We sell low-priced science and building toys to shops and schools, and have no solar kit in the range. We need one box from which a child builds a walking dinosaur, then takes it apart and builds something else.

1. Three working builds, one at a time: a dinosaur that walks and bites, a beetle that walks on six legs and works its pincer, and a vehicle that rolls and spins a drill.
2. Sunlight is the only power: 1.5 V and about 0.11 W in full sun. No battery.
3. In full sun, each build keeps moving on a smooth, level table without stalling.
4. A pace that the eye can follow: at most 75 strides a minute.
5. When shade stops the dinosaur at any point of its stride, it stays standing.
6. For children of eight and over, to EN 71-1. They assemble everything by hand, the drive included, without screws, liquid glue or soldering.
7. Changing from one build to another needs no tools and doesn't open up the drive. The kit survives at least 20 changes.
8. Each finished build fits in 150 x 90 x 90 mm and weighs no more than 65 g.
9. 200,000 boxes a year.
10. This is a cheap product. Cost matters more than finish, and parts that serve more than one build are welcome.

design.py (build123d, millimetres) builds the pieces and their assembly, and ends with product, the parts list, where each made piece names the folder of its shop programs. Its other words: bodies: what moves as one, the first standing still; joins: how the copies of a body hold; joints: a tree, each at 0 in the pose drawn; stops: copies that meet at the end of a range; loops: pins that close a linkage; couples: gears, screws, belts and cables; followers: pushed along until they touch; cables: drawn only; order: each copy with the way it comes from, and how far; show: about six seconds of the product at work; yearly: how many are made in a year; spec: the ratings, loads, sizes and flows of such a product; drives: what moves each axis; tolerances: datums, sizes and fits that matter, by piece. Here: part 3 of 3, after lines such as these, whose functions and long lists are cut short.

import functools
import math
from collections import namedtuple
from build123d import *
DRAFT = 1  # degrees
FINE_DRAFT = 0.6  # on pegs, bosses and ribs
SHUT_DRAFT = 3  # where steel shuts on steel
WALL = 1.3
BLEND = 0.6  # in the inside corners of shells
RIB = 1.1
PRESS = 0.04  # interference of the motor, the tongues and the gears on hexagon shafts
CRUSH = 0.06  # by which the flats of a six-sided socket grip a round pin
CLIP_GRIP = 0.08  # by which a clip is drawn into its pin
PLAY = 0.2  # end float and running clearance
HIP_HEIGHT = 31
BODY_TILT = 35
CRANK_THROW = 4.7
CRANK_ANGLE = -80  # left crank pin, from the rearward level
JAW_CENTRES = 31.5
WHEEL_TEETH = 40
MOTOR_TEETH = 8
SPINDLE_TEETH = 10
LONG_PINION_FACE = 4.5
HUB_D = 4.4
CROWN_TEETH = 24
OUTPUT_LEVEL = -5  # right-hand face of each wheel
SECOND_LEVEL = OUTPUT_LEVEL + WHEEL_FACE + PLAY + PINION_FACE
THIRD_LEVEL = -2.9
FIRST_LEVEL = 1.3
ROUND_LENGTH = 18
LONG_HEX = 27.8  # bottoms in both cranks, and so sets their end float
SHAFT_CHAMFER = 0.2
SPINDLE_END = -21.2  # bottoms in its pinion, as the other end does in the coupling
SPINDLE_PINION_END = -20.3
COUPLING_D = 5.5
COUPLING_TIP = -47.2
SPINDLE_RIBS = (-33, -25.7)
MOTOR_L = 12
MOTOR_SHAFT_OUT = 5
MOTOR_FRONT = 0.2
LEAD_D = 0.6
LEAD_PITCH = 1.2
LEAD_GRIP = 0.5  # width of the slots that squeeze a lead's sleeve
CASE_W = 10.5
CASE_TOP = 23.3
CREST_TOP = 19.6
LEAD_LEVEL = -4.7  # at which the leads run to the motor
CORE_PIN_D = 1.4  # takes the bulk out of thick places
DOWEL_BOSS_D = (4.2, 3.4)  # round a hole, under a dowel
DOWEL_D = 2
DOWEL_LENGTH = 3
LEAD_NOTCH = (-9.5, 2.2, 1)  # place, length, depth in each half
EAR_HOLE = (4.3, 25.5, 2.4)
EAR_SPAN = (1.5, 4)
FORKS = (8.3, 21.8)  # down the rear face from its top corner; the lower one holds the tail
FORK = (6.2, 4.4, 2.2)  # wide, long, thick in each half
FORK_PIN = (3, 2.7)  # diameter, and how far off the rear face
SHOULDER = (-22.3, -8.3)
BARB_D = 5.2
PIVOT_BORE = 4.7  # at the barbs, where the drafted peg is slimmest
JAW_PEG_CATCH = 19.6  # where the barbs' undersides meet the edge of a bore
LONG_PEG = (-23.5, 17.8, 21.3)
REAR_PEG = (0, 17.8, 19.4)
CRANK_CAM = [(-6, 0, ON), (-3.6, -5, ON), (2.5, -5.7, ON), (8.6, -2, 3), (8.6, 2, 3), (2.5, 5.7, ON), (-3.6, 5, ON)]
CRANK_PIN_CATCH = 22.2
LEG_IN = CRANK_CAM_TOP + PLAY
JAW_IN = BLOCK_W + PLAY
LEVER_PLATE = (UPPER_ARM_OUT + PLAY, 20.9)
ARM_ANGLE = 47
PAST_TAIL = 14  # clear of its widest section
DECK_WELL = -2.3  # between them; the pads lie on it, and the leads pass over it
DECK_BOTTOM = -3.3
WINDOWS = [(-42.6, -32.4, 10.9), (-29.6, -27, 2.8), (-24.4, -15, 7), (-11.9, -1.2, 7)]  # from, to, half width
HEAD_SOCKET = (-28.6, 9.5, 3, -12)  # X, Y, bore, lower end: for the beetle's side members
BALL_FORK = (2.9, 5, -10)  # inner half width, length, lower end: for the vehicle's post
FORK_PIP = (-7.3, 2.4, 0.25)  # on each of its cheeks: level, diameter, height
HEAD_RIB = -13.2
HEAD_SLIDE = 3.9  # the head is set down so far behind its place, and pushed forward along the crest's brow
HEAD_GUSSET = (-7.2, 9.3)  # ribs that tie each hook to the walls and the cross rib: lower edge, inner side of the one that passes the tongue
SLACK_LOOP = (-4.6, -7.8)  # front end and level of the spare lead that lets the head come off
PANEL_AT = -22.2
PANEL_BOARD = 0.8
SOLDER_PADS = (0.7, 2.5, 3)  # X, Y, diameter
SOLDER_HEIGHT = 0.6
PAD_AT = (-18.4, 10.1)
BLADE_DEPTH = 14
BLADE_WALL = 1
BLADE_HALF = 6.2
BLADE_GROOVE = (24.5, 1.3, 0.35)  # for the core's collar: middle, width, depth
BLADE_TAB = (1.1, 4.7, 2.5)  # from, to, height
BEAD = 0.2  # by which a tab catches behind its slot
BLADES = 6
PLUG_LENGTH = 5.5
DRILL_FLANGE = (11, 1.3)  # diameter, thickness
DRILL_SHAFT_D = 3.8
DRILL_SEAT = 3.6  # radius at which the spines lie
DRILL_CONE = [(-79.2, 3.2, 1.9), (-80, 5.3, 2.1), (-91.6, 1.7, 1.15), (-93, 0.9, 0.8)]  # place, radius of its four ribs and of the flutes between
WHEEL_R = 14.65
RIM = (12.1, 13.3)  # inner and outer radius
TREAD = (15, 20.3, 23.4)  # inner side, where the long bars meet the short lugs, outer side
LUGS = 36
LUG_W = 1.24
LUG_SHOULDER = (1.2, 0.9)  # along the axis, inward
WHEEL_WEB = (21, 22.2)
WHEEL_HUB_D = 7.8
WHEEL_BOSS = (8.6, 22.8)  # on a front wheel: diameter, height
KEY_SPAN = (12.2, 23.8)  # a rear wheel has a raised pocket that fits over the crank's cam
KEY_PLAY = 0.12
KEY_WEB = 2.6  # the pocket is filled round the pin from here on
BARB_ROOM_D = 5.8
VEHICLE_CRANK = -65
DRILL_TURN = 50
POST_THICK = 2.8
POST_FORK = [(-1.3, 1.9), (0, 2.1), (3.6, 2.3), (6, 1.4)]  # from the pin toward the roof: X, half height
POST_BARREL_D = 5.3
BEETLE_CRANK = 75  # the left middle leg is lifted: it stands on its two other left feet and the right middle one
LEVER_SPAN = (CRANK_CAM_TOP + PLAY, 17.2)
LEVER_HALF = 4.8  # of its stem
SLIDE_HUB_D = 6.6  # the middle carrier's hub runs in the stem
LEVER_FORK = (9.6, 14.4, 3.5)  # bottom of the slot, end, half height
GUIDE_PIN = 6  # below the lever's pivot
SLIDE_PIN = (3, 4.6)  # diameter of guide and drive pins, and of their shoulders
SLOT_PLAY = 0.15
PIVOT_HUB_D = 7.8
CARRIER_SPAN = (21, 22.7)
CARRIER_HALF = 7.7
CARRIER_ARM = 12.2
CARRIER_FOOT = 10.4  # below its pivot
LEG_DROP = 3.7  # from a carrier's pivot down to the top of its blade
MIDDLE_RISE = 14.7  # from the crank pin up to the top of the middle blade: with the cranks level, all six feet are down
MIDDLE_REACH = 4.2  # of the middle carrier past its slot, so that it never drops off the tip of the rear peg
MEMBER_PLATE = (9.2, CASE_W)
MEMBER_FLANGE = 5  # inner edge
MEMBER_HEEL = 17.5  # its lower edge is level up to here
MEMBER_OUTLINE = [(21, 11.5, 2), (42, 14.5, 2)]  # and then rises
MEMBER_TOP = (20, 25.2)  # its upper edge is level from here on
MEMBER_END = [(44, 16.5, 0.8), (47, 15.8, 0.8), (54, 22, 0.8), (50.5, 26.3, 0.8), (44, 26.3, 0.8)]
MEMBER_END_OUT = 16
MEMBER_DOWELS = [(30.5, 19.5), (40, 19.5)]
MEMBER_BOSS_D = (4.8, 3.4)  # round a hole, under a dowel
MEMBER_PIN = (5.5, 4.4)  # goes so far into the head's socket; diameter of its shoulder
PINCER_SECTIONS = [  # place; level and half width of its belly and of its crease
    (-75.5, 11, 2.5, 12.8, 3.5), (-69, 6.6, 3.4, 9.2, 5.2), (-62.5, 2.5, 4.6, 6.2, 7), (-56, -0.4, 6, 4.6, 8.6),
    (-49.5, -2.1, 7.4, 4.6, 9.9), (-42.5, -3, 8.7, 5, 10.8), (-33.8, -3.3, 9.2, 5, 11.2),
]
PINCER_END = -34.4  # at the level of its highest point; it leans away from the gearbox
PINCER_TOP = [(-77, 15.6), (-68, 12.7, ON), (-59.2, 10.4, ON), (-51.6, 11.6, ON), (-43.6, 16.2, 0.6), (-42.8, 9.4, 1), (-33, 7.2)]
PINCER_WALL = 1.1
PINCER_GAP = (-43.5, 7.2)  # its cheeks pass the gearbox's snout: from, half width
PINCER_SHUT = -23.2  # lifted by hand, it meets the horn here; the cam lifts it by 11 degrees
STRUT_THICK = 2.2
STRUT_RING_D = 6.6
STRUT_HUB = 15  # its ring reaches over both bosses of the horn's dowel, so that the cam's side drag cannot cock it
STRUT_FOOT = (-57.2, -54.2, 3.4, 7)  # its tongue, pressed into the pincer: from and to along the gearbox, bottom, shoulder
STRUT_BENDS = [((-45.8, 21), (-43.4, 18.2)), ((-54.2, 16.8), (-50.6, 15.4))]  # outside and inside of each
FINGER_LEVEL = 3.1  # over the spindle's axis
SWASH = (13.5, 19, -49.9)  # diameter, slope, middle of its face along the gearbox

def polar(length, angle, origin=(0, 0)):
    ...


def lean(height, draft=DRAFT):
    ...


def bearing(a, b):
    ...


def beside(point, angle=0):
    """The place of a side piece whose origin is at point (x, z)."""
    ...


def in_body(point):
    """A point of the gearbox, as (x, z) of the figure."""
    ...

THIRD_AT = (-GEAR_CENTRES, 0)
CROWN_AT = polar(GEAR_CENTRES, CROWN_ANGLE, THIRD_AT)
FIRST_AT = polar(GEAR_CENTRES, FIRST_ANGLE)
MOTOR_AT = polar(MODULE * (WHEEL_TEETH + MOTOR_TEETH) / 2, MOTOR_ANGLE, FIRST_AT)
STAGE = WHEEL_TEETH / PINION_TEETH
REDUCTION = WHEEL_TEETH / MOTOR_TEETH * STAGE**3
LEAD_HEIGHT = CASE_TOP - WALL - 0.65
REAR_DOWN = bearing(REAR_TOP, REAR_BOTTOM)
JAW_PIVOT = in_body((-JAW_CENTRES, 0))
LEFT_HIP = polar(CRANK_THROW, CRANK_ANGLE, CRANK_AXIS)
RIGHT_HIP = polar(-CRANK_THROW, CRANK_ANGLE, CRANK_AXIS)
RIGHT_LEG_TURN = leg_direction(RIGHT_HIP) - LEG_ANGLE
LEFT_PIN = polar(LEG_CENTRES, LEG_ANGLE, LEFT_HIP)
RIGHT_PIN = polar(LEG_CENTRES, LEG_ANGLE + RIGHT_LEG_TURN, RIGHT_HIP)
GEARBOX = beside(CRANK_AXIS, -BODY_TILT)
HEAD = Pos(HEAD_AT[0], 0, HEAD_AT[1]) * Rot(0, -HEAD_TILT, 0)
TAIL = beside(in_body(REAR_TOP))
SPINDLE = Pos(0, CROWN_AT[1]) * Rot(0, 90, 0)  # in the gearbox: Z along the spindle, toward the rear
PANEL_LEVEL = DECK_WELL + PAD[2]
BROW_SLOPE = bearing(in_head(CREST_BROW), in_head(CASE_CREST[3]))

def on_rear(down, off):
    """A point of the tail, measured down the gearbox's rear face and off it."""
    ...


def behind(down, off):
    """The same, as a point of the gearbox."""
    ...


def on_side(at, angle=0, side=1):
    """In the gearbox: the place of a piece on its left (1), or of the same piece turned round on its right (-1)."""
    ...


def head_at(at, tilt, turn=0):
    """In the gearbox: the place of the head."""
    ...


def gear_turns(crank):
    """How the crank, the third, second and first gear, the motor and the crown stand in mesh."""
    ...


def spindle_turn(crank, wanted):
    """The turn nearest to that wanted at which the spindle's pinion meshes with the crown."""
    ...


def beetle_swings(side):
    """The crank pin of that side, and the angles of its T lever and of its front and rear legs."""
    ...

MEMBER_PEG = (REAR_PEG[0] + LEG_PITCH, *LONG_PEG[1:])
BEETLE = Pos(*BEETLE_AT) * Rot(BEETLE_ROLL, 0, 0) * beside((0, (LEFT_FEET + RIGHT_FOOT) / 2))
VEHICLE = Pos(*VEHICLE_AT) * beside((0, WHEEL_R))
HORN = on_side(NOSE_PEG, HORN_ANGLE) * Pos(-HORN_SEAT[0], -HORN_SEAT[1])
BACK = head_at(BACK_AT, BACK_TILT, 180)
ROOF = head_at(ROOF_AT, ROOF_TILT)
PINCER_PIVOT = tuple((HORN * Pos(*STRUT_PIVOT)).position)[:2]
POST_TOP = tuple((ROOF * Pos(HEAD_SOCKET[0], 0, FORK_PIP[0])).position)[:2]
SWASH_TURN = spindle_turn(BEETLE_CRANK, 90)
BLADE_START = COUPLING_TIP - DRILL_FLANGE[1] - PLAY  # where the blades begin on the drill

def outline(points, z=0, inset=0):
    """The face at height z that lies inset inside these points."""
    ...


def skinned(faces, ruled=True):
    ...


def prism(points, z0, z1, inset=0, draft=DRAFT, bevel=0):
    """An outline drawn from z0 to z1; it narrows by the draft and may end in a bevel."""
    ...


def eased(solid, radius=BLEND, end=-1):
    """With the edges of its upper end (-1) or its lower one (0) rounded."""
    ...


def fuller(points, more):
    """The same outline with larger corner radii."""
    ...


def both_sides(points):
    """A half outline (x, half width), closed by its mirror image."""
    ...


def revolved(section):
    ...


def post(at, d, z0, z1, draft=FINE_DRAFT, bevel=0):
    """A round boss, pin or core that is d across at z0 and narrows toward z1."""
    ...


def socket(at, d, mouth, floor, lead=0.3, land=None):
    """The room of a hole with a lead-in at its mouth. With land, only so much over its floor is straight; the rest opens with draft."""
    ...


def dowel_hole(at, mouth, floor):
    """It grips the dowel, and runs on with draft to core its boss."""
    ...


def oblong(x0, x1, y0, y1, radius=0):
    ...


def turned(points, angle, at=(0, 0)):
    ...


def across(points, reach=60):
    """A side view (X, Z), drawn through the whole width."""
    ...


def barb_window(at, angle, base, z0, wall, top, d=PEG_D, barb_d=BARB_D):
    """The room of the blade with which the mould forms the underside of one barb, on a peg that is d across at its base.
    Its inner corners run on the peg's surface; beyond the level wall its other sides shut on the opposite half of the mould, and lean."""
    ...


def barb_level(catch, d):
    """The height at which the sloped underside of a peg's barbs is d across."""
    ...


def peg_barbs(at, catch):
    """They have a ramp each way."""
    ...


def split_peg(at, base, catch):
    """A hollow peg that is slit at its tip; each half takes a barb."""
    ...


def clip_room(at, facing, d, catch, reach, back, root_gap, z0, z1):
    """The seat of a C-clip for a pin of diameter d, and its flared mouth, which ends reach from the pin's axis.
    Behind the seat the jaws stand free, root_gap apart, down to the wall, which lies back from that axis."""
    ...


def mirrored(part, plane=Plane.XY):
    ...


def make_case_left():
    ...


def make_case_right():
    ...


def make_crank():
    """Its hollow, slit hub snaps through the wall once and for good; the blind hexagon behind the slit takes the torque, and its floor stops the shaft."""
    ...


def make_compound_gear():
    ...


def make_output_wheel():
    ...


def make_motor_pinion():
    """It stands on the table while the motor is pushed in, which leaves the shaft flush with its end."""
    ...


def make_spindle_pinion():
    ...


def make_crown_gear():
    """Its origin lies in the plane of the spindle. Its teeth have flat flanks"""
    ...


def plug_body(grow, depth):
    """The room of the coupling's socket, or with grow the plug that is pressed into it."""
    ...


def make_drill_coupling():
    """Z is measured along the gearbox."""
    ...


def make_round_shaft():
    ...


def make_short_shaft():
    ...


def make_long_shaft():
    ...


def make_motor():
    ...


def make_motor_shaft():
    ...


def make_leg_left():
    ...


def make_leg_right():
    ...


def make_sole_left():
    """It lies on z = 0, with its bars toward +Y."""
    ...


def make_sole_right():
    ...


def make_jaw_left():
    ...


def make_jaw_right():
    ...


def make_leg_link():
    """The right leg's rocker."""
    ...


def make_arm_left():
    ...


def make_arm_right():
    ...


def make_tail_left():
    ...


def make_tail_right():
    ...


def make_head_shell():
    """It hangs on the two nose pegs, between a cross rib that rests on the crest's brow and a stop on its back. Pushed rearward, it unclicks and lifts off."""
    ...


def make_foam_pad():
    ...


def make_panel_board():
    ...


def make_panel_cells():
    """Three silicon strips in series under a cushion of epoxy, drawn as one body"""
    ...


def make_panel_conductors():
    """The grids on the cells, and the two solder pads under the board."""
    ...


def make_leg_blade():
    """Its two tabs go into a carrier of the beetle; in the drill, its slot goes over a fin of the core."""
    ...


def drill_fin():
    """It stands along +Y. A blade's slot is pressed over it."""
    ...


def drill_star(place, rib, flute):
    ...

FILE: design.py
def make_drill_core():
    """Z is measured along the gearbox. Six blades sit on its fins and its collar, behind the fluted point."""
    flange_d, flange_t = DRILL_FLANGE
    collar, collar_r = BLADE_START - BLADE_GROOVE[0], DRILL_SEAT + BLADE_GROOVE[2] - 0.05
    shaft, plug, taper = DRILL_SHAFT_D / 2, COUPLING_D / 2, lean(flange_d / 2, 1.5)
    with BuildPart() as core:
        add(revolved([(0, COUPLING_TIP), (plug - 0.6, COUPLING_TIP), (flange_d / 2, COUPLING_TIP - taper), (flange_d / 2, COUPLING_TIP - flange_t + taper), (shaft, COUPLING_TIP - flange_t),
                      (shaft, collar + 0.58), (collar_r, collar + 0.5), (collar_r, collar - 0.5), (shaft, collar - 0.58), (shaft, DRILL_CONE[1][0]), (0, DRILL_CONE[1][0])]))
        add(plug_body(PRESS, PLUG_LENGTH))
        with PolarLocations(0, BLADES):
            add(drill_fin())
        add(skinned([drill_star(*section) for section in DRILL_CONE]))
    return core.part


# ---------------------------------------------------------------- vehicle

def lug(end):
    """From the line where the two rows meet to one side of the tread, with a sloping shoulder."""
    along, inward = LUG_SHOULDER
    levels = [(TREAD[1], 0), (end - math.copysign(along, end - TREAD[1]), 0), (end, inward)]
    return skinned([outline(oblong(RIM[1] - 0.5, WHEEL_R - drop, -LUG_W / 2, LUG_W / 2), z, lean(z - TREAD[1])) for z, drop in levels])


@functools.cache
def wheel_body():
    """Rim, web and the two staggered rows of the tread."""
    (bore, rim), (inner, middle, outer), (back, face) = RIM, TREAD, WHEEL_WEB
    with BuildPart() as wheel:
        add(revolved([(0, back), (bore, back, BLEND), (bore + lean(back - inner), inner), (rim - lean(middle - inner), inner), (rim, middle),
                      (rim - lean(outer - middle), outer), (bore - 0.2, outer, 0.3), (bore - 0.5, face, 0.4), (0, face)]))
        with PolarLocations(0, LUGS):
            add(lug(inner))
        with PolarLocations(0, LUGS, 180 / LUGS):
            add(lug(outer))
    return wheel.part


def pivot_bore(at, mouth, catch, top):
    """The bore for a split peg, and the wider room in which its barbs spring open."""
    return [socket(at, PIVOT_BORE, mouth, catch, 0.5, 0), post(at, BARB_ROOM_D, catch - PLAY, top + 0.1, -DRAFT)]


def make_front_wheel():
    """It idles on the peg that carries the dinosaur's jaw."""
    with BuildPart() as wheel:
        add(wheel_body())
        add(post((0, 0), WHEEL_HUB_D, WHEEL_WEB[0], JAW_IN, bevel=0.3))
        add(post((0, 0), WHEEL_BOSS[0], WHEEL_WEB[1], WHEEL_BOSS[1], bevel=0.3))
        add(pivot_bore((0, 0), JAW_IN, JAW_PEG_CATCH, WHEEL_BOSS[1]), mode=Mode.SUBTRACT)
    return wheel.part


def make_rear_wheel():
    """It snaps on the crank pin, off centre. Its pocket fits over the crank's cam, which centres and drives it."""
    pin, (mouth, top) = (CRANK_THROW, 0), KEY_SPAN
    with BuildPart() as wheel:
        add(wheel_body())
        add(prism(CRANK_CAM, WHEEL_WEB[0], mouth, -WALL - 0.1, FINE_DRAFT))
        add(prism(CRANK_CAM, WHEEL_WEB[1], top, -WALL, bevel=0.4))
        add(prism(CRANK_CAM, mouth, LEG_IN, -KEY_PLAY, FINE_DRAFT), mode=Mode.SUBTRACT)
        beside_pin = prism(CRANK_CAM, LEG_IN, top - WALL, 0.1, FINE_DRAFT) & prism(oblong(-WHEEL_R, KEY_WEB, -WHEEL_R, WHEEL_R), LEG_IN, top)
        add(beside_pin - post(pin, WHEEL_HUB_D, top, LEG_IN), mode=Mode.SUBTRACT)
        add(pivot_bore(pin, LEG_IN, CRANK_PIN_CATCH, top), mode=Mode.SUBTRACT)
    return wheel.part


def make_roof_post():
    """Its fork clips on the pin between the gearbox's ears, and its barrel between the pips of the head's fork, whose cheeks press on its ends and keep the roof's tilt."""
    length, half = math.dist(EAR_HOLE[:2], POST_TOP), POST_THICK / 2
    barrel = BALL_FORK[0] + lean(FORK_PIP[0] - DECK_BOTTOM) + CLIP_GRIP / 2
    with BuildPart() as bar:
        add(prism(both_sides([*POST_FORK, (length, POST_FORK[-1][1])]), -half, half, draft=0))
        add(clip_room((0, 0), 180, EAR_HOLE[2] + PRESS, BEAD, -POST_FORK[0][0], POST_FORK[2][0], EAR_HOLE[2] + PRESS - 2 * BEAD, -half, half), mode=Mode.SUBTRACT)
        add([post((length, 0), POST_BARREL_D, 0, side * barrel, bevel=0.3) for side in (-1, 1)])
        add([post((length, 0), FORK_PIP[1], 0, side * barrel, -FINE_DRAFT) for side in (-1, 1)], mode=Mode.SUBTRACT)
    return bar.part


def make_joint_pin():
    """It is pressed through both ears until it is flush; the head's hooks then stand before its ends."""
    with BuildPart() as pin:
        Cylinder((EAR_HOLE[2] + PRESS) / 2, 2 * EAR_SPAN[1])
        chamfer(pin.edges().filter_by(GeomType.CIRCLE), SHAFT_CHAMFER)
    return pin.part


# ---------------------------------------------------------------- beetle

def slot_room(start, end, width, z0, z1):
    """A straight slot with round ends about these two points."""
    with BuildSketch(Plane.XY.offset(z0), mode=Mode.PRIVATE) as slot:
        with Locations(((start[0] + end[0]) / 2, (start[1] + end[1]) / 2)):
            SlotCenterToCenter(math.dist(start, end), width, bearing(start, end))
    return Solid.extrude(slot.sketch.face(), (0, 0, z1 - z0))


def make_t_lever():
    """It hangs on the rear peg. The middle carrier's hub runs in its stem, the other carriers' drive pins in its forks, and its own pin guides the middle carrier."""
    inner, outer = LEVER_SPAN
    bottom, end, high = LEVER_FORK
    near, far = REAR_PEG[1] - CRANK_THROW - PLAY, REAR_PEG[1] + CRANK_THROW + PLAY
    side = [(end, high, 0.8), (end, -high, 0.8), (LEVER_HALF, -high, 1), (LEVER_HALF, -far - LEVER_HALF, LEVER_HALF - 0.2)]
    guide, (pin_d, shoulder_d) = (0, -GUIDE_PIN), SLIDE_PIN
    hub_end = REAR_PEG[2] - PLAY
    with BuildPart() as lever:
        add(prism([*side, *[(-x, y, r) for x, y, r in side[::-1]]], inner, outer, bevel=0.25))
        add(post((0, 0), PIVOT_HUB_D, inner, hub_end, bevel=0.3))
        add(prism(oblong(-RIB / 2, RIB / 2, -GUIDE_PIN, 0), outer, hub_end - 0.4))
        add(post(guide, shoulder_d - 0.6, outer, CARRIER_SPAN[0] - PLAY))
        add(post(guide, pin_d, CARRIER_SPAN[0] - PLAY, CARRIER_SPAN[1] - PLAY, bevel=0.3))
        add(socket((0, 0), PIVOT_BORE, inner, hub_end + 0.1, 0.5, 0), mode=Mode.SUBTRACT)
        add(slot_room((0, -near), (0, -far), SLIDE_HUB_D + SLOT_PLAY, inner, outer), mode=Mode.SUBTRACT)
        add([slot_room((way * bottom, 0), (way * (end + 2), 0), pin_d + SLOT_PLAY, inner, outer) for way in (-1, 1)], mode=Mode.SUBTRACT)
    return lever.part


def tab_slots(top):
    """For the tabs of a blade whose top lies at that height. They grip along the blade, and leave each tab room to spring inward."""
    start, end, _ = BLADE_TAB
    slots = [oblong(side * (BLADE_HALF - BLADE_WALL - BEAD - 0.05), side * (BLADE_HALF - PRESS / 2), top - start - PRESS / 2, top - end + PRESS / 2) for side in (-1, 1)]
    return [room for slot in slots for room in (prism(slot, *CARRIER_SPAN, draft=0), prism(slot, CARRIER_SPAN[1] - 0.3, CARRIER_SPAN[1], draft=-45))]


def make_middle_carrier():
    """Its origin is on the crank pin."""
    shoulder, half, top = LEVER_SPAN[1] + PLAY, PIVOT_HUB_D / 2 + 0.3, MIDDLE_RISE
    near, far = (REAR_PEG[1] - GUIDE_PIN + way * (CRANK_THROW + PLAY) for way in (-1, 1))
    side = [(half - 0.8, far + MIDDLE_REACH, 2), (CARRIER_HALF, top + 0.4, 1), (CARRIER_HALF, top - BLADE_TAB[1] - 1.6, 1), (half, near - 1, 1), (half, -half, half - 0.2)]
    with BuildPart() as carrier:
        add(prism([*side, *[(-x, y, r) for x, y, r in side[::-1]]], *CARRIER_SPAN))
        add(post((0, 0), PIVOT_HUB_D, CARRIER_SPAN[0], shoulder))
        add(post((0, 0), SLIDE_HUB_D, shoulder, LEVER_SPAN[0], bevel=0.15))
        add(pivot_bore((0, 0), LEVER_SPAN[0], CRANK_PIN_CATCH, CARRIER_SPAN[1]), mode=Mode.SUBTRACT)
        add(slot_room((0, near), (0, far), SLIDE_PIN[0] + SLOT_PLAY, *CARRIER_SPAN), mode=Mode.SUBTRACT)
        add(tab_slots(top), mode=Mode.SUBTRACT)
    return carrier.part


def make_carrier_a():
    """For the left front and the right rear leg. Its origin is on its peg; its arm reaches to a fork of the T lever."""
    (pin_d, shoulder_d), drive = SLIDE_PIN, (CARRIER_ARM, 0)
    arm, top, mouth = shoulder_d / 2 + 0.2, PIVOT_HUB_D / 2 + 0.4, CASE_W + PLAY
    plate = [(-CARRIER_HALF, top, 2.5), (top, top, 4), (CARRIER_ARM + arm, arm, arm - 0.2), (CARRIER_ARM + arm, -arm, arm - 0.2), (CARRIER_HALF, -arm - 0.6, 1),
             (CARRIER_HALF, -CARRIER_FOOT, 2), (-CARRIER_HALF, -CARRIER_FOOT, 2)]
    with BuildPart() as carrier:
        add(prism(plate, *CARRIER_SPAN))
        add(post((0, 0), PIVOT_HUB_D, CARRIER_SPAN[0], mouth, bevel=0.3))
        add(post(drive, shoulder_d - 0.4, CARRIER_SPAN[0], LEVER_SPAN[1] + PLAY))
        add(post(drive, pin_d, LEVER_SPAN[1] + PLAY, LEVER_SPAN[0], bevel=0.3))
        add(post(drive, CORE_PIN_D + 0.3, CARRIER_SPAN[1], LEVER_SPAN[1] + WALL, DRAFT), mode=Mode.SUBTRACT)
        add(pivot_bore((0, 0), mouth, LONG_PEG[2], CARRIER_SPAN[1]), mode=Mode.SUBTRACT)
        add(tab_slots(-LEG_DROP), mode=Mode.SUBTRACT)
    return carrier.part


def make_carrier_b():
    """For the left rear and the right front leg."""
    return mirrored(make_carrier_a(), Plane.YZ)


def member_outline():
    heel, end = behind(FORKS[1] + 4, 0.02), MEMBER_END[0][0] + RIB
    return [behind(1.5, 0.02), heel, (MEMBER_HEEL, heel[1], 2), *MEMBER_OUTLINE, (end, MEMBER_END[0][1] + 0.5), (end, MEMBER_TOP[1]), (*MEMBER_TOP, 2)]


def member_end(inset=0):
    """The hollow block at a side member's rear end."""
    if inset:
        return eased(prism(fuller(MEMBER_END, inset + 0.2), MEMBER_PLATE[0] - 1, MEMBER_END_OUT - inset, inset), inset / 2)
    return prism(MEMBER_END, MEMBER_PLATE[0], HEAD_SOCKET[1], draft=0) + prism(MEMBER_END, HEAD_SOCKET[1], MEMBER_END_OUT, bevel=0.4)


def member_windows():
    return [barb_window(MEMBER_PEG, angle, MEMBER_PLATE[1], MEMBER_PLATE[0] - 1, MEMBER_PLATE[0], barb_level(MEMBER_PEG[2], BARB_D)) for angle in (0, 180)]


def side_member(right):
    """In the gearbox's frame. Its cross pins snap into both rear forks; it carries a rear leg on its peg and the head on its upright pin."""
    inner, outer = MEMBER_PLATE
    socket_x, socket_y, socket_d, socket_end = HEAD_SOCKET
    depth, shoulder_d = MEMBER_PIN
    pins = [behind(down, FORK_PIN[1]) for down in FORKS]
    upright = BACK * Pos(socket_x, socket_y, socket_end)
    with BuildPart() as member:
        add(prism(member_outline(), inner, outer, draft=0))
        add(prism(member_outline(), inner, MEMBER_FLANGE) - eased(prism(member_outline(), MEMBER_FLANGE, inner, RIB)))
        add([post(at, FORK_PIN[0], 0, inner, -FINE_DRAFT) for at in pins])
        add([prism(turned(oblong(-FORK_PIN[1] + 0.3, 0, -RIB / 2, RIB / 2), REAR_DOWN + 90, at), inner, FORK[2] + PLAY, -0.1, FINE_DRAFT) for at in pins])
        add([post(at, MEMBER_BOSS_D[right], inner, 0) for at in MEMBER_DOWELS])
        add(member_end())
        add(member_end(WALL), mode=Mode.SUBTRACT)
        add(upright * post((0, 0), shoulder_d - 0.8, -(upright.position.Y - MEMBER_TOP[1] + 0.8), 0, 0))
        add(upright * post((0, 0), socket_d + CRUSH, 0, depth, 0, 0.3))
        add(split_peg(MEMBER_PEG[:2], outer, MEMBER_PEG[2]))
        add(member_windows(), mode=Mode.SUBTRACT)
        add(peg_barbs(MEMBER_PEG, MEMBER_PEG[2]))
        if right:
            add([post(at, DOWEL_D, 0, -DOWEL_LENGTH, 0, 0.3) for at in MEMBER_DOWELS])
        else:
            add([dowel_hole(at, 0, inner) for at in MEMBER_DOWELS], mode=Mode.SUBTRACT)
    return member.part


def make_side_member_left():
    return side_member(right=False)


def make_side_member_right():
    return mirrored(side_member(right=True))


def pincer_body(inset=0):
    """A trough with a flat belly, a facet up to its crease, and sides that open toward the rim. X along the gearbox, Z up."""
    sections, top = [], PINCER_TOP[4][1] + 3
    for k, (x, belly, belly_half, crease, half) in enumerate(PINCER_SECTIONS):
        (x0, z0, *_), (x1, z1, *_) = PINCER_SECTIONS[max(k - 1, 0)], PINCER_SECTIONS[min(k + 1, len(PINCER_SECTIONS) - 1)]
        rise = inset * (math.hypot(1, (z1 - z0) / (x1 - x0)) - 1)
        side = [(belly_half, belly + rise, 0.6 + inset), (half, crease + rise, 1.5 + inset), (half + lean(top - crease, 2), top + inset)]
        sections.append(Plane.YZ * outline([*side, *[(-p[0], *p[1:]) for p in side[::-1]]], x, inset))
    return skinned(sections, ruled=False) & prism(oblong(PINCER_SECTIONS[0][0] + inset, PINCER_END + inset / 3, -20, 20), top + 1, -5, draft=SHUT_DRAFT)


def above_pincer():
    (x0, z0), end = PINCER_TOP[0], polar(30, bearing(*PINCER_TOP[-2:]), PINCER_TOP[-1])
    return across([(x0 - 30, z0), *PINCER_TOP[:-1], end, (end[0], 50), (x0 - 30, 50)])


def pincer_gap():
    start, half = PINCER_GAP
    top, belly = PINCER_TOP[4][1], PINCER_SECTIONS[-1][1]
    return prism(oblong(start, -20, -half, half, 1), top, belly - 1, -lean(top - belly, SHUT_DRAFT), SHUT_DRAFT)


def make_pincer():
    """The beetle's lower jaw."""
    start, end, bottom, shoulder = STRUT_FOOT
    seat = oblong(start + PRESS / 2, end - PRESS / 2, (PRESS - STRUT_THICK) / 2, (STRUT_THICK - PRESS) / 2)
    with BuildPart() as pincer:
        add(pincer_body())
        add(above_pincer(), mode=Mode.SUBTRACT)
        add(pincer_body(PINCER_WALL) - prism(seat, -3, shoulder, -RIB - 0.15), mode=Mode.SUBTRACT)
        add([pincer_gap(), prism(seat, bottom - 1.5, shoulder, draft=0), prism(seat, shoulder - 0.3, shoulder, draft=-45)], mode=Mode.SUBTRACT)
    return pincer.part


def finger_centre():
    """Of the ball with which the strut rests on the swash cam."""
    _, slope, face = SWASH
    return face + lean(1, slope) * polar(FINGER_LEVEL, SWASH_TURN)[1] - (STRUT_THICK / 2 + 0.02) / polar(1, slope)[0], CROWN_AT[1] + FINGER_LEVEL


def make_jaw_strut():
    """In the gearbox's frame. Its long hub hangs on a dowel of the horn and on that dowel's bosses. It carries the pincer, whose weight keeps its finger on the cam."""
    start, end, bottom, shoulder = STRUT_FOOT
    (x, y), half = finger_centre(), STRUT_THICK / 2
    (upper_out, upper_in), (lower_out, lower_in) = STRUT_BENDS
    way = bearing(upper_out, PINCER_PIVOT)
    foot = [(start - 0.8, shoulder + 1.5, 1), (start - 0.8, shoulder), (start, shoulder), (start, bottom, 0.4), (end, bottom, 0.4), (end, shoulder), (end + 0.8, shoulder)]
    finger = [(x - 1.5, y - half + 0.1, 0.5), (x, y - half + 0.1), (x, y + half - 0.1), (x - 0.7, y + half - 0.1, 0.3)]
    shank = [polar(1.7, way + 90, PINCER_PIVOT), (*upper_out, 5), (*lower_out, 2), *foot, *finger, (*lower_in, 1), (*upper_in, 6), polar(1.7, way - 90, PINCER_PIVOT)]
    hub_bore = DOWEL_BOSS_D[0] - 2 * lean(PAST_TAIL - half, FINE_DRAFT) + PLAY
    with BuildPart() as strut:
        add(prism(shank, -half, half, draft=0))
        add([post(PINCER_PIVOT, STRUT_RING_D, 0, side * STRUT_HUB / 2) for side in (-1, 1)])
        add([socket(PINCER_PIVOT, hub_bore, side * STRUT_HUB / 2, side * half, land=0) for side in (-1, 1)], mode=Mode.SUBTRACT)
        with Locations((x, y)):
            Sphere(half - 0.01, rotation=(0, 0, 180))
        add(socket(PINCER_PIVOT, DOWEL_D + SLOT_PLAY, -half, half, 0.2), mode=Mode.SUBTRACT)
    return strut.part


def swash_plane(back=0):
    """The cam's face, or a plane so far behind it; the side of the plug's flat lies furthest to the rear."""
    _, slope, face = SWASH
    return Pos(0, 0, face) * Rot(0, -slope, 0) * Pos(0, 0, back)


def make_swash_cam():
    """Z is measured along the gearbox. It is plugged into the coupling in place of the drill."""
    d, _, face = SWASH
    with BuildPart() as cam:
        add(post((0, 0), d, face + 4, face - 4) & swash_plane() * prism(oblong(-d, d, -d, d), 0, WALL, draft=0))
        add(post((0, 0), HUB_D - 0.2, face - 1, COUPLING_TIP) - swash_plane(WALL / 2) * prism(oblong(-d, d, -d, d), -d, 0, draft=0))
        add(plug_body(PRESS, PLUG_LENGTH))
    return cam.part


# ---------------------------------------------------------------- assembly

Build = namedtuple("Build", "name number box head turns spindle")


def build(name, number, box, head, crank, spindle):
    """Where its gearbox and its head stand, and how its gears are turned."""
    return Build(name, number, box, head, gear_turns(crank), box * SPINDLE * Rot(0, 0, spindle_turn(crank, spindle)))


def in_case(build, at=(0, 0), level=0, gear=None):
    return build.box * Pos(at[0], at[1], level) * Rot(0, 0, build.turns.get(gear, 0))


def leg_places(side):
    """Of the beetle's front, middle and rear carrier on that side."""
    pin, lever, swing = beetle_swings(side)
    return [BEETLE * on_side(at, angle, side) for at, angle in ((LONG_PEG, swing), (pin, lever), (MEMBER_PEG, swing))]


def lever_place(side):
    return BEETLE * on_side(REAR_PEG, beetle_swings(side)[1], side)


SIDES = (1, -1)  # left, right
BUILDS = [
    build("dinosaur", 1, GEARBOX, HEAD, CRANK_ANGLE + BODY_TILT, 0),
    build("beetle", 2, BEETLE, BEETLE * BACK, BEETLE_CRANK, SWASH_TURN),
    build("vehicle", 3, VEHICLE, VEHICLE * ROOF, VEHICLE_CRANK, DRILL_TURN),
]
DINOSAUR_BUILD, BEETLE_BUILD, VEHICLE_BUILD = BUILDS
POST = VEHICLE * on_side(EAR_HOLE, bearing(EAR_HOLE, POST_TOP))
FLUTES = [VEHICLE_BUILD.spindle * Rot(0, 0, 360 * k / BLADES) * Plane((0, DRILL_SEAT + BLADE_DEPTH, BLADE_START), (0, 0, -1), (0, -1, 0)).location for k in range(BLADES)]
LEGS = [place * Pos(0, top, CARRIER_SPAN[1]) * Rot(0, 0, -90) for side in SIDES for place, top in zip(leg_places(side), (-LEG_DROP, MIDDLE_RISE, -LEG_DROP))]


if __name__ == "__main__":
    case_right, case_left, crank = make_case_right(), make_case_left(), make_crank()
    motor, motor_shaft, motor_pinion = make_motor(), make_motor_shaft(), make_motor_pinion()
    compound, wheel, crown, spindle_pinion = make_compound_gear(), make_output_wheel(), make_crown_gear(), make_spindle_pinion()
    shaft, long_shaft, short_shaft, coupling = make_round_shaft(), make_long_shaft(), make_short_shaft(), make_drill_coupling()
    head, pad, board, cells, conductors = make_head_shell(), make_foam_pad(), make_panel_board(), make_panel_cells(), make_panel_conductors()
    tail_left, tail_right = make_tail_left(), make_tail_right()
    blade, lever, middle_carrier, carrier_a, carrier_b = make_leg_blade(), make_t_lever(), make_middle_carrier(), make_carrier_a(), make_carrier_b()
    front_wheel, rear_wheel = make_front_wheel(), make_rear_wheel()
    panel = Pos(PANEL_AT, 0, PANEL_LEVEL)
    shoulder = beside(in_body(SHOULDER), ARM_ANGLE)
    gears = [(FIRST_AT, FIRST_LEVEL, "first"), ((0, 0), SECOND_LEVEL, "second"), (THIRD_AT, THIRD_LEVEL, "third")]
    assembly = Compound(children=[
        *[b.box * case_right for b in BUILDS],  # Case right
        *[b.box * case_left for b in BUILDS],  # Case left
        *[in_case(b, MOTOR_AT, MOTOR_FRONT) * motor for b in BUILDS],  # Motor
        *[in_case(b, MOTOR_AT, MOTOR_FRONT) * motor_shaft for b in BUILDS],  # Motor shaft
        *[in_case(b, MOTOR_AT, MOTOR_FRONT + MOTOR_SHAFT_OUT - LONG_PINION_FACE, "motor") * motor_pinion for b in BUILDS],  # Motor pinion
        *[place * shaft for b in BUILDS for place in (in_case(b, FIRST_AT), in_case(b, THIRD_AT), b.spindle * Pos(0, 0, SPINDLE_END - ROUND_LENGTH / 2))],  # Round shaft
        *[in_case(b, *gear) * compound for b in BUILDS for gear in gears],  # Compound gear
        *[in_case(b, gear="crank") * long_shaft for b in BUILDS],  # Long shaft
        *[in_case(b, CROWN_AT, 0, "crown") * short_shaft for b in BUILDS],  # Short shaft
        *[in_case(b, at, OUTPUT_LEVEL, gear) * wheel for b in BUILDS for at, gear in (((0, 0), "crank"), (CROWN_AT, "crown"))],  # Output wheel
        *[in_case(b, CROWN_AT, 0, "crown") * crown for b in BUILDS],  # Crown gear
        *[b.spindle * Pos(0, 0, SPINDLE_PINION_END - LONG_PINION_FACE) * spindle_pinion for b in BUILDS],  # Spindle pinion
        *[b.spindle * coupling for b in BUILDS],  # Drill coupling
        *[b.box * on_side((0, 0), b.turns["crank"], side) * crank for b in BUILDS for side in SIDES],  # Crank
        *[b.head * head for b in BUILDS],  # Head shell
        *[b.head * Pos(PAD_AT[0], -side * PAD_AT[1], DECK_WELL) * pad for b in BUILDS for side in SIDES],  # Foam pad

        *[b.head * panel * board for b in BUILDS],  # Panel board
        *[b.head * panel * Pos(0, 0, PANEL_BOARD) * cells for b in BUILDS],  # Panel cells
        *[b.head * panel * conductors for b in BUILDS],  # Panel conductors
        *[place * tail_left for place in (TAIL, BEETLE * HORN)],  # Tail left
        *[place * tail_right for place in (TAIL, BEETLE * HORN)],  # Tail right
        *[place * blade for place in LEGS + FLUTES],  # Leg blade
        beside(LEFT_HIP) * make_leg_left(),  # Leg left-1
        beside(RIGHT_HIP, RIGHT_LEG_TURN) * make_leg_right(),  # Leg right-1
        Pos(LEFT_HIP[0], 0, 0) * make_sole_left(),  # Sole left-1
        Pos(RIGHT_HIP[0], 0, RIGHT_HIP[1]) * Rot(0, -RIGHT_LEG_TURN, 0) * Pos(0, 0, -HIP_HEIGHT) * make_sole_right(),  # Sole right-1
        beside(JAW_PIVOT) * make_jaw_left(),  # Jaw left-1
        beside(JAW_PIVOT) * make_jaw_right(),  # Jaw right-1
        beside(JAW_PIVOT, bearing(JAW_PIVOT, RIGHT_PIN)) * make_leg_link(),  # Leg link-1
        shoulder * make_arm_left(),  # Arm left-1
        shoulder * make_arm_right(),  # Arm right-1
        BEETLE * make_side_member_left(),  # Side member left-1
        BEETLE * make_side_member_right(),  # Side member right-1
        *[lever_place(side) * lever for side in SIDES],  # T lever
        *[leg_places(side)[1] * middle_carrier for side in SIDES],  # Middle carrier
        *[place * carrier_a for place in (leg_places(1)[0], leg_places(-1)[2])],  # Carrier A
        *[place * carrier_b for place in (leg_places(1)[2], leg_places(-1)[0])],  # Carrier B
        BEETLE_BUILD.spindle * make_swash_cam(),  # Swash cam-1
        BEETLE * make_jaw_strut(),  # Jaw strut-1
        BEETLE * head_at((0, 0), 0) * make_pincer(),  # Pincer-1
        *[VEHICLE * on_side((-JAW_CENTRES, 0), 0, side) * front_wheel for side in SIDES],  # Front wheel
        *[VEHICLE * on_side((0, 0), VEHICLE_CRANK, side) * rear_wheel for side in SIDES],  # Rear wheel
        VEHICLE_BUILD.spindle * make_drill_core(),  # Drill core-1
        VEHICLE * on_side(EAR_HOLE) * make_joint_pin(),  # Joint pin-1
        POST * make_roof_post(),  # Roof post-1
    ])

GREEN, SMOKE_CLEAR, SMOKE = "#96dc14 plastic", "#101014 clear plastic", "dark grey translucent plastic"
MOTOR_NAME = "coreless motor 6 x 12, shaft 0.8, 1.2 V, 10000 rpm"
PANEL_NAME = "small solar panel 1.5 V 75 mA, 42 x 25.5 x 2.4, epoxy"
MOTOR_RPM = 10000
LEFT, RIGHT, ABOVE, BELOW = [0, -1, 0], [0, 1, 0], [0, 0, 1], [0, 0, -1]
FRAME = "gearboxes"
HANDS = {1: "left", -1: "right"}
CARRIERS = {"left front leg": "Carrier A-1", "left middle leg": "Middle carrier-1", "left rear leg": "Carrier B-1",
            "right front leg": "Carrier B-2", "right middle leg": "Middle carrier-2", "right rear leg": "Carrier A-2"}
LEG_BLADES, DRILL_BLADES = ([f"Leg blade-{first + k}" for k in range(BLADES)] for first in (1, 1 + BLADES))


def made(material, finish, *names):
    return {name: {"folder": name.lower().replace(" ", "_"), "material": material, "finish": finish} for name in names}


def spot(place, *point):
    return [round(v, 3) for v in (place * Pos(*point)).position]


def heading(place, *way):
    return [round(v, 5) for v in ((place * Pos(*way)).position - place.position).normalized()]


def shift(place, length, *way):
    return [round(length * v, 3) for v in heading(place, *way)]


BEETLE_LEFT, BEETLE_RIGHT = (heading(BEETLE, 0, 0, side) for side in SIDES)


def hinge(name, on, point, axis=LEFT):
    return {"name": name, "type": "hinge", "on": on, "moves": name, "at": point, "axis": axis}


def copies(build, *names):
    """The copies in that build of pieces that all builds have; (name, k) is the k-th of several."""
    each = {"Round shaft": 3, "Compound gear": 3, "Output wheel": 2, "Crank": 2, "Foam pad": 2}
    return [f"{name}-{build.number}" if isinstance(name, str) else f"{name[0]}-{(build.number - 1) * each[name[0]] + name[1]}" for name in names]


def gearbox_bodies(b, on_crank=(), on_spindle=()):
    bodies = {
        "crank": [*copies(b, "Long shaft", ("Output wheel", 1), ("Crank", 1), ("Crank", 2)), *on_crank],
        "third gear": copies(b, ("Compound gear", 3)),
        "second gear": copies(b, ("Compound gear", 2)),
        "first gear": copies(b, ("Compound gear", 1)),
        "rotor": copies(b, "Motor shaft", "Motor pinion"),
        "crown shaft": copies(b, "Short shaft", ("Output wheel", 2), "Crown gear"),
        "spindle": [*copies(b, ("Round shaft", 3), "Spindle pinion", "Drill coupling"), *on_spindle],
    }
    return {f"{b.name} {name}": members for name, members in bodies.items()}


def shared_joins(b):
    """Within the gearbox and the solar module."""
    joins = {
        # No pressed piece here depends on its fit alone: each has a knurl or a barb, or a neighbour that stops it coming off
        "press": [("Motor", "Case right"), (("Round shaft", 1), "Case right"), (("Round shaft", 2), "Case right"), ("Motor pinion", "Motor shaft"),
                  (("Output wheel", 1), "Long shaft"), (("Crank", 1), "Long shaft"), (("Crank", 2), "Long shaft"), (("Output wheel", 2), "Short shaft"),
                  ("Crown gear", "Short shaft"), ("Spindle pinion", ("Round shaft", 3)), ("Drill coupling", ("Round shaft", 3)), ("Case left", "Case right")],
        # The halves are located by pressed dowels and held by two latches. The cranks turn on their split hubs, and stay on for all builds
        "snap": [("Case left", "Case right"), (("Crank", 1), "Case left"), (("Crank", 2), "Case right")],
        # The kit uses no glue: the pads are double-sided tape, and the panel comes with its cells potted on their board
        "glue": [*[(("Foam pad", k), other) for k in (1, 2) for other in ("Head shell", "Panel board")], ("Panel cells", "Panel board")],
    }
    return [[*copies(b, *pair), how] for how, pairs in joins.items() for pair in pairs]


def gearbox_joints(b):
    axles = [("crank", 0, 0, 0), ("third gear", *THIRD_AT, THIRD_LEVEL), ("second gear", 0, 0, SECOND_LEVEL), ("first gear", *FIRST_AT, FIRST_LEVEL),
             ("rotor", *MOTOR_AT, MOTOR_FRONT), ("crown shaft", *CROWN_AT, 0)]
    spindle = hinge(f"{b.name} spindle", FRAME, spot(b.spindle, 0, 0, SPINDLE_RIBS[0]), heading(b.spindle, 0, 0, 1))
    return [*[hinge(f"{b.name} {name}", FRAME, spot(b.box, *point), heading(b.box, 0, 0, 1)) for name, *point in axles], spindle]


def gearbox_couples(b):
    first, second, third = (("Compound gear", k) for k in (1, 2, 3))
    stages = [("third gear", "crank", -STAGE, third, ("Output wheel", 1)), ("second gear", "third gear", -STAGE, second, third), ("first gear", "second gear", -STAGE, first, second),
              ("rotor", "first gear", -WHEEL_TEETH / MOTOR_TEETH, "Motor pinion", first), ("crown shaft", "third gear", -1 / STAGE, ("Output wheel", 2), third),
              ("spindle", "crown shaft", CROWN_TEETH / SPINDLE_TEETH, "Spindle pinion", "Crown gear")]
    return [{"follows": f"{b.name} {follows}", "drive": f"{b.name} {drive}", "ratio": ratio, "between": copies(b, *pair)} for follows, drive, ratio, *pair in stages]


def gearbox_steps(b):
    """Panel and motor come wired together: the motor drops through the head's rear window before the panel is laid,
    and the head hangs by its leads until it is mounted. The two stand here as groups of their own"""
    def put(way, travel, *names):
        return {"put": copies(b, *names), "from": way, "travel": travel}

    def group(name, first, *steps):
        return {"group": f"{b.name} {name}", "steps": [{"put": copies(b, *first)}, *steps]}

    def put_group(name, travel):
        return {"put": [f"@{b.name} {name}"], "from": left, "travel": travel}

    left, right, up = heading(b.box, 0, 0, 1), heading(b.box, 0, 0, -1), heading(b.head, 0, 0, 1)
    return [
        put(ABOVE, 10, "Case right"),
        put(right, 12, ("Crank", 2)),
        group("motor", ["Motor", "Motor shaft"], put(left, 8, "Motor pinion")),
        group("solar module", ["Head shell"], put(up, 10, ("Foam pad", 1), ("Foam pad", 2)), put(up, 10, "Panel board", "Panel cells", "Panel conductors")),
        put_group("motor", 20),
        # The output wheels come loose: they are laid on the case's boss and the crank's hub, which stop them as the shafts are pushed home
        put(left, 20, ("Output wheel", 2), ("Output wheel", 1)),
        put(left, 30, "Short shaft", "Long shaft"),
        put(left, 25, ("Round shaft", 1), ("Round shaft", 2)),
        *[put(left, 22, ("Compound gear", k)) for k in (3, 2, 1)],
        group("spindle", [("Round shaft", 3)], put(heading(b.spindle, 0, 0, -1), 8, "Drill coupling"), put(heading(b.spindle, 0, 0, 1), 8, "Spindle pinion")),
        put_group("spindle", 22),
        put(left, 18, "Crown gear"),
        put(left, 22, "Case left"),
        # The left crank goes on in plain view until the shaft bottoms in it, with the notch of each crank at the timing hole of its half: these lie 180 degrees apart
        put(left, 12, ("Crank", 1)),
    ]


def lead(b, side):
    """From its solder pad over the deck's bar, down through the head's clip, round a spare loop, over the gearbox's back, and through the slot in its rib to the motor's brush cap."""
    pad_x, pad_y, under_panel = PANEL_AT + SOLDER_PADS[0], side * SOLDER_PADS[1], (PANEL_LEVEL + DECK_WELL) / 2
    clip_x, clip_y = WINDOWS[-1][1] - 0.6, side * (WINDOWS[-1][2] - LEAD_GRIP / 2)
    lane, under_top, run = side * LEAD_PITCH / 2.6 * (1 if b is BEETLE_BUILD else -1), LEAD_HEIGHT, LEAD_LEVEL + side * LEAD_PITCH / 3.6
    notch, terminal, cap = LEAD_NOTCH[0] + side * LEAD_PITCH / 2.4, MOTOR_AT[0] + side * LEAD_PITCH / 2, MOTOR_FRONT - MOTOR_L + 0.4
    in_shell = [((pad_x, pad_y, PANEL_LEVEL - SOLDER_HEIGHT), (1, 0, -0.6)), ((pad_x + 2.4, pad_y, DECK_WELL - 0.2), (1, 0, 0)), ((HEAD_RIB - 2.8, pad_y, under_panel), (1, 0, 0)),
                ((HEAD_RIB + 2, pad_y, under_panel), (1, 0, 0)), ((clip_x - 2, clip_y - side * 0.2, under_panel), (1, side * 0.2, 0)), ((clip_x, clip_y, under_panel - 2), (0, 0, -1)), ((clip_x, clip_y, HEAD_GUSSET[0] + 0.3), (0, 0, -1))]
    far, level = SLACK_LOOP
    slack = [((clip_x - 0.3, clip_y + side * 2, level - 0.7), (-0.3, side, 0)), ((far, side * 12.2, level), (0, side, 0)),
             ((-2.4, side * 14.4, level - 0.3), (1, 0, -0.2)), ((-0.3, side * 10, level - 1.4), (0.1, -side, -0.3)), ((0, side * 6, level - 3), (0.5, -side, -0.7))]
    if b is DINOSAUR_BUILD:
        on_back = [((-22.5, CREST_TOP + 1.3, lane * 6), (1, 0, side * 0.5)), ((-17.5, CASE_TOP + 0.5, lane * 2), (1, 0.7, 0)), ((notch - 2.6, CASE_TOP + 2.9, lane), (1, 0, 0))]
    elif b is BEETLE_BUILD:
        on_back = [((notch + 2.4, CASE_TOP + 1.3, lane * 2), (-1, 0, -side * 0.4))]
    else:
        slack = [slack[0], ((far - 1, side * 11.4, level - 1.6), (-1, 0, -0.3))]
        on_back = [((-3, CASE_TOP + 2, lane * 16), (-1, 0, side * 0.5)), ((notch + 2, CASE_TOP + 1.8, lane * 4), (-1, 0, side * 0.8))]
    in_box = [((notch, CASE_TOP - 1, lane), (0, -1, 0)), ((notch, under_top - 0.9, lane - 1.9), (0, 0, -1)), ((notch + 2.4, under_top, run), (1, 0, 0)),
              ((terminal - 2.2, under_top, run), (1, 0, 0)), ((terminal, under_top, run - 2.2), (0, 0, -1)), ((terminal, under_top, cap), (0, 0, -1)),
              ((terminal, (under_top + MOTOR_AT[1]) / 2, cap - 1.9), (0, -1, 0)), ((terminal, MOTOR_AT[1], cap), (0, 0, 1))]
    return [[FRAME, spot(place, *point), heading(place, *way)] for place, points in ((b.head, in_shell + slack), (b.box, on_back + in_box)) for point, way in points]


def beetle_joints(side):
    front, middle, rear = (spot(place, 0, 0, LEVER_SPAN[1] + 2) for place in leg_places(side))
    pivots = [("lever", FRAME, spot(lever_place(side), 0, 0, LEVER_SPAN[1])), ("front leg", FRAME, front), ("middle leg", "beetle crank", middle), ("rear leg", FRAME, rear)]
    return [hinge(f"{HANDS[side]} {name}", on, point, BEETLE_LEFT) for name, on, point in pivots]


def beetle_slots(side):
    """The middle carrier's hub in the lever's stem, the lever's pin in that carrier, and the two drive pins in its forks."""
    hand, lever, (front, middle, rear), level = HANDS[side], lever_place(side), leg_places(side), sum(LEVER_SPAN) / 2
    stem, fork = heading(lever, 0, 1, 0), heading(lever, 1, 0, 0)
    slots = [(f"{hand} lever", f"{hand} middle leg", spot(middle, 0, 0, level), stem), (f"{hand} middle leg", f"{hand} lever", spot(lever, 0, -GUIDE_PIN, sum(CARRIER_SPAN) / 2), stem),
             (f"{hand} lever", f"{hand} front leg", spot(front, side * CARRIER_ARM, 0, level), fork), (f"{hand} lever", f"{hand} rear leg", spot(rear, -side * CARRIER_ARM, 0, level), fork)]
    return [{"between": [slotted, pin], "type": "slot", "at": at, "axis": BEETLE_LEFT, "along": along} for slotted, pin, at, along in slots]


def from_both_sides(box, left, right, travel):
    return [{"put": [copy], "from": heading(box, 0, 0, side), "travel": travel} for copy, side in zip((left, right), SIDES)]


product = {
    "name": "Solar three-in-one kit: dinosaur, beetle and drill vehicle",
    "yearly": 200000,
    "pieces": {
        **made("ABS", SMOKE_CLEAR, "Case left", "Case right"),
        **made("ABS", SMOKE, "Crank", "Leg link", "Sole left", "Sole right", "T lever", "Middle carrier", "Carrier A", "Carrier B", "Front wheel", "Rear wheel", "Roof post"),
        **made("ABS", GREEN, "Head shell", "Jaw left", "Jaw right", "Leg left", "Leg right", "Arm left", "Arm right", "Tail left", "Tail right", "Drill coupling",
               "Leg blade", "Side member left", "Side member right", "Pincer", "Jaw strut", "Swash cam", "Drill core", "Joint pin"),
        **made("acetal (POM)", "white plastic", "Motor pinion", "Spindle pinion", "Output wheel"),
        **made("acetal (POM)", "#f5c814 plastic", "Compound gear"),
        **made("acetal (POM)", "#d8281e plastic", "Crown gear"),
        **made("cold-heading steel C10C", "nickel", "Round shaft", "Short shaft", "Long shaft"),
        **made("foam", "white foam", "Foam pad"),
        "Motor": {"bought": MOTOR_NAME, "material": "steel, nickel plated", "finish": "nickel", "grams": 1.33},
        "Motor shaft": {"bought": MOTOR_NAME, "material": "stainless steel", "finish": "steel", "grams": 0.07},
        "Panel board": {"bought": PANEL_NAME, "material": "fibreglass and epoxy", "finish": "#1e7846 plastic", "grams": 1.6},
        "Panel cells": {"bought": PANEL_NAME, "material": "silicon in epoxy", "finish": "#0c0e16 plastic", "grams": 2},
        "Panel conductors": {"bought": PANEL_NAME, "material": "tinned copper", "finish": "tinned", "grams": 0.1},
    },
    "bodies": {
        FRAME: [copy for b in BUILDS for copy in copies(b, "Case right", "Case left")],
        **gearbox_bodies(DINOSAUR_BUILD),
        "left leg": ["Leg left-1", "Sole left-1"],
        "right leg": ["Leg right-1", "Sole right-1"],
        "jaw": ["Jaw left-1", "Jaw right-1"],
        "link": ["Leg link-1"],
        **gearbox_bodies(BEETLE_BUILD, on_spindle=["Swash cam-1"]),
        "left lever": ["T lever-1"],
        "right lever": ["T lever-2"],
        **{leg: [carrier, blade] for (leg, carrier), blade in zip(CARRIERS.items(), LEG_BLADES)},
        "pincer": ["Jaw strut-1", "Pincer-1"],
        **gearbox_bodies(VEHICLE_BUILD, on_crank=["Rear wheel-1", "Rear wheel-2"], on_spindle=["Drill core-1", *DRILL_BLADES]),
        "left front wheel": ["Front wheel-1"],
        "right front wheel": ["Front wheel-2"],
    },
    "joins": [
        *[join for b in BUILDS for join in shared_joins(b)],
        *[[a, b, "press"] for a, b in (
            ("Jaw right-1", "Jaw left-1"), ("Tail left-1", "Tail right-1"),
            ("Tail left-2", "Tail right-2"), ("Tail left-2", "Case left-2"), ("Tail right-2", "Case right-2"), ("Side member left-1", "Side member right-1"),
            ("Head shell-2", "Side member left-1"), ("Head shell-2", "Side member right-1"), ("Swash cam-1", "Drill coupling-2"), ("Pincer-1", "Jaw strut-1"),
            ("Drill core-1", "Drill coupling-3"), *[(blade, "Drill core-1") for blade in DRILL_BLADES], ("Joint pin-1", "Case left-3"), ("Joint pin-1", "Case right-3"))],
        # Soles and the beetle's blades are located by pressed teeth or tabs, and held by their beads
        *[[a, b, how] for a, b in (("Leg left-1", "Sole left-1"), ("Leg right-1", "Sole right-1"), *zip(LEG_BLADES, CARRIERS.values())) for how in ("press", "snap")],
        *[[a, b, "snap"] for a, b in (
            ("Arm left-1", "Case left-1"), ("Arm right-1", "Case right-1"), ("Head shell-1", "Case left-1"), ("Head shell-1", "Case right-1"),
            ("Tail left-1", "Case left-1"), ("Tail right-1", "Case right-1"),
            ("Side member left-1", "Case left-2"), ("Side member right-1", "Case right-2"),
            ("Rear wheel-1", "Crank-5"), ("Rear wheel-2", "Crank-6"), ("Roof post-1", "Joint pin-1"), ("Head shell-3", "Roof post-1"))],
        # These pairs turn on a split peg, whose barbs hold along the axis only; they pull off over the barbs' ramps for the next build
        *[[a, b, "snap"] for a, b in (
            ("Leg left-1", "Crank-1"), ("Leg right-1", "Crank-2"), ("Jaw left-1", "Case left-1"), ("Leg link-1", "Case right-1"),
            ("T lever-1", "Case left-2"), ("T lever-2", "Case right-2"), ("Middle carrier-1", "Crank-3"), ("Middle carrier-2", "Crank-4"),
            ("Carrier A-1", "Case left-2"), ("Carrier B-2", "Case right-2"), ("Carrier B-1", "Side member left-1"), ("Carrier A-2", "Side member right-1"),
            ("Front wheel-1", "Case left-3"), ("Front wheel-2", "Case right-3"))],
    ],
    "joints": [
        *[joint for b in BUILDS for joint in gearbox_joints(b)],
        hinge("left leg", "dinosaur crank", spot(beside(LEFT_HIP), 0, 0, LEG_IN + 3)),
        hinge("right leg", "dinosaur crank", spot(beside(RIGHT_HIP), 0, 0, -LEG_IN - 3)),
        hinge("jaw", FRAME, spot(beside(JAW_PIVOT), 0, 0, JAW_IN + 3)),
        hinge("link", FRAME, spot(beside(JAW_PIVOT), 0, 0, -JAW_IN - 3)),
        *[joint for side in SIDES for joint in beetle_joints(side)],
        {**hinge("pincer", FRAME, spot(BEETLE, *PINCER_PIVOT, 0), BEETLE_LEFT), "range": [PINCER_SHUT, 0.1]},
        *[hinge(f"{HANDS[side]} front wheel", FRAME, spot(VEHICLE, -JAW_CENTRES, 0, side * (JAW_IN + 3))) for side in SIDES],
    ],
    "stops": [{"joint": "pincer", "at": PINCER_SHUT, "between": ["Jaw strut-1", "Tail left-2"]}],
    "loops": [
        {"between": ["left leg", "jaw"], "at": spot(beside(LEFT_PIN), 0, 0, sum(LEVER_PLATE) / 2), "axis": LEFT},
        {"between": ["right leg", "link"], "at": spot(beside(RIGHT_PIN), 0, 0, -sum(LEVER_PLATE) / 2), "axis": LEFT},
        *[slot for side in SIDES for slot in beetle_slots(side)],
    ],
    "couples": [couple for b in BUILDS for couple in gearbox_couples(b)],
    "followers": [{"joint": "pincer", "between": ["Jaw strut-1", "Swash cam-1"], "toward": 1}],
    # On the panel's 75 mA the motor gives about 0.065 mN m running and 0.075 stalled; four stages, 185 to 1, pass on half of it.
    # A stride of the dinosaur asks up to 3.6 mN m as the body rises on a leg. The speed is that without load.
    "drives": [{"joint": f"{b.name} crank", "by": copies(b, "Motor", "Motor shaft"), "rated": 0.006, "peak": 0.007, "speed": 6 * MOTOR_RPM / REDUCTION} for b in BUILDS],
    # One rail in each build: the solar panel, 1.5 V and 75 mA in full sun. The red lead joins its plus pad to the motor, the black one
    # leads back to its minus pad. There is no driver, switch, sensor or cell: shade stops the toy, and the panel
    # cannot give more than a stalled motor bears. The leads are soldered at both ends; a clip in the head and the slot in the case's rib squeeze each, and take a pull.
    "cables": [{"d": LEAD_D, "finish": f"{colour} plastic", "through": lead(b, side)} for b in BUILDS for colour, side in (("red", -1), ("black", 1))],
    "order": [
        *gearbox_steps(DINOSAUR_BUILD),
        {"put": ["Arm left-1", "Arm right-1"], "from": heading(GEARBOX, 0, -1, 0), "travel": 15},
        {"group": "tail", "steps": [{"put": ["Tail right-1"]}, {"put": ["Tail left-1"], "from": LEFT, "travel": 8}]},
        {"put": ["@tail"], "from": heading(TAIL, *on_rear(0, 1), 0), "travel": 20},
        {"group": "left leg", "steps": [{"put": ["Leg left-1"]}, {"put": ["Sole left-1"], "from": BELOW, "travel": 8}]},
        {"put": ["@left leg"], "from": LEFT, "travel": 40},
        {"group": "right leg", "steps": [{"put": ["Leg right-1"]}, {"put": ["Sole right-1"], "from": heading(beside(RIGHT_HIP, RIGHT_LEG_TURN), 0, -1, 0), "travel": 8}]},
        {"put": ["@right leg"], "from": RIGHT, "travel": 40},
        *from_both_sides(GEARBOX, "Jaw left-1", "Jaw right-1", 32),
        {"put": ["Leg link-1"], "from": RIGHT, "travel": 16},
        {"put": ["@dinosaur solar module"], "path": [shift(HEAD, HEAD_SLIDE, 1, 0, lean(1, BROW_SLOPE)), shift(HEAD, 25, 0, 0, 1)]},

        *gearbox_steps(BEETLE_BUILD),
        {"put": ["Swash cam-1"], "from": heading(BEETLE_BUILD.spindle, 0, 0, -1), "travel": 10},
        {"put": ["Tail right-2"], "from": BEETLE_RIGHT, "travel": 30},
        {"put": ["Jaw strut-1"], "from": BEETLE_LEFT, "travel": 22},
        {"put": ["Tail left-2"], "from": BEETLE_LEFT, "travel": 26},
        {"put": ["Pincer-1"], "from": heading(BEETLE, 0, -1, 0), "travel": 30},
        {"group": "side members", "steps": [{"put": ["Side member right-1"]}, {"put": ["Side member left-1"], "from": BEETLE_LEFT, "travel": 8}]},
        {"put": ["@side members"], "from": heading(BEETLE, *polar(1, REAR_DOWN + 90), 0), "travel": 12},
        {"put": ["@beetle solar module"], "from": heading(BEETLE_BUILD.head, 0, 0, 1), "travel": 25},
        *from_both_sides(BEETLE, "T lever-1", "T lever-2", 12),
        *[step for leg in ("front", "rear", "middle") for step in from_both_sides(BEETLE, CARRIERS[f"left {leg} leg"], CARRIERS[f"right {leg} leg"], 15)],
        *[{"put": [blade], "from": heading(place, 0, 0, 1), "travel": 8} for blade, place in zip(LEG_BLADES, LEGS)],

        *gearbox_steps(VEHICLE_BUILD),
        {"put": ["Joint pin-1"], "from": LEFT, "travel": 12},
        {"put": ["Roof post-1"], "from": heading(POST, 1, 0, 0), "travel": 8},
        {"put": ["@vehicle solar module"], "from": heading(VEHICLE_BUILD.head, 0, 0, 1), "travel": 25},
        *from_both_sides(VEHICLE, "Front wheel-1", "Front wheel-2", 12),
        *from_both_sides(VEHICLE, "Rear wheel-1", "Rear wheel-2", 14),
        {"group": "drill", "steps": [{"put": ["Drill core-1"]}, *[{"put": [blade], "from": heading(place, 0, 0, -1), "travel": 8} for blade, place in zip(DRILL_BLADES, FLUTES)]]},
        {"put": ["@drill"], "from": heading(VEHICLE_BUILD.spindle, 0, 0, -1), "travel": 10},
    ],
    "show": [{"move": {name: 1080 for name in ("dinosaur crank", "beetle crank", "vehicle crank", "left front wheel", "right front wheel")}, "seconds": 6, "steady": True}],
    # The long shaft's length sets the end float of the cranks
    "tolerances": {"Long shaft": {"datums": [[0, 0, -LONG_HEX / 2]], "features": [{"at": [0, 0, LONG_HEX / 2], "place": 0.15}]}},
    "spec": {"size": [None, None, 80], "grams": 45 + 55 + 50, "volts": 1.5, "watts": 0.33},
}
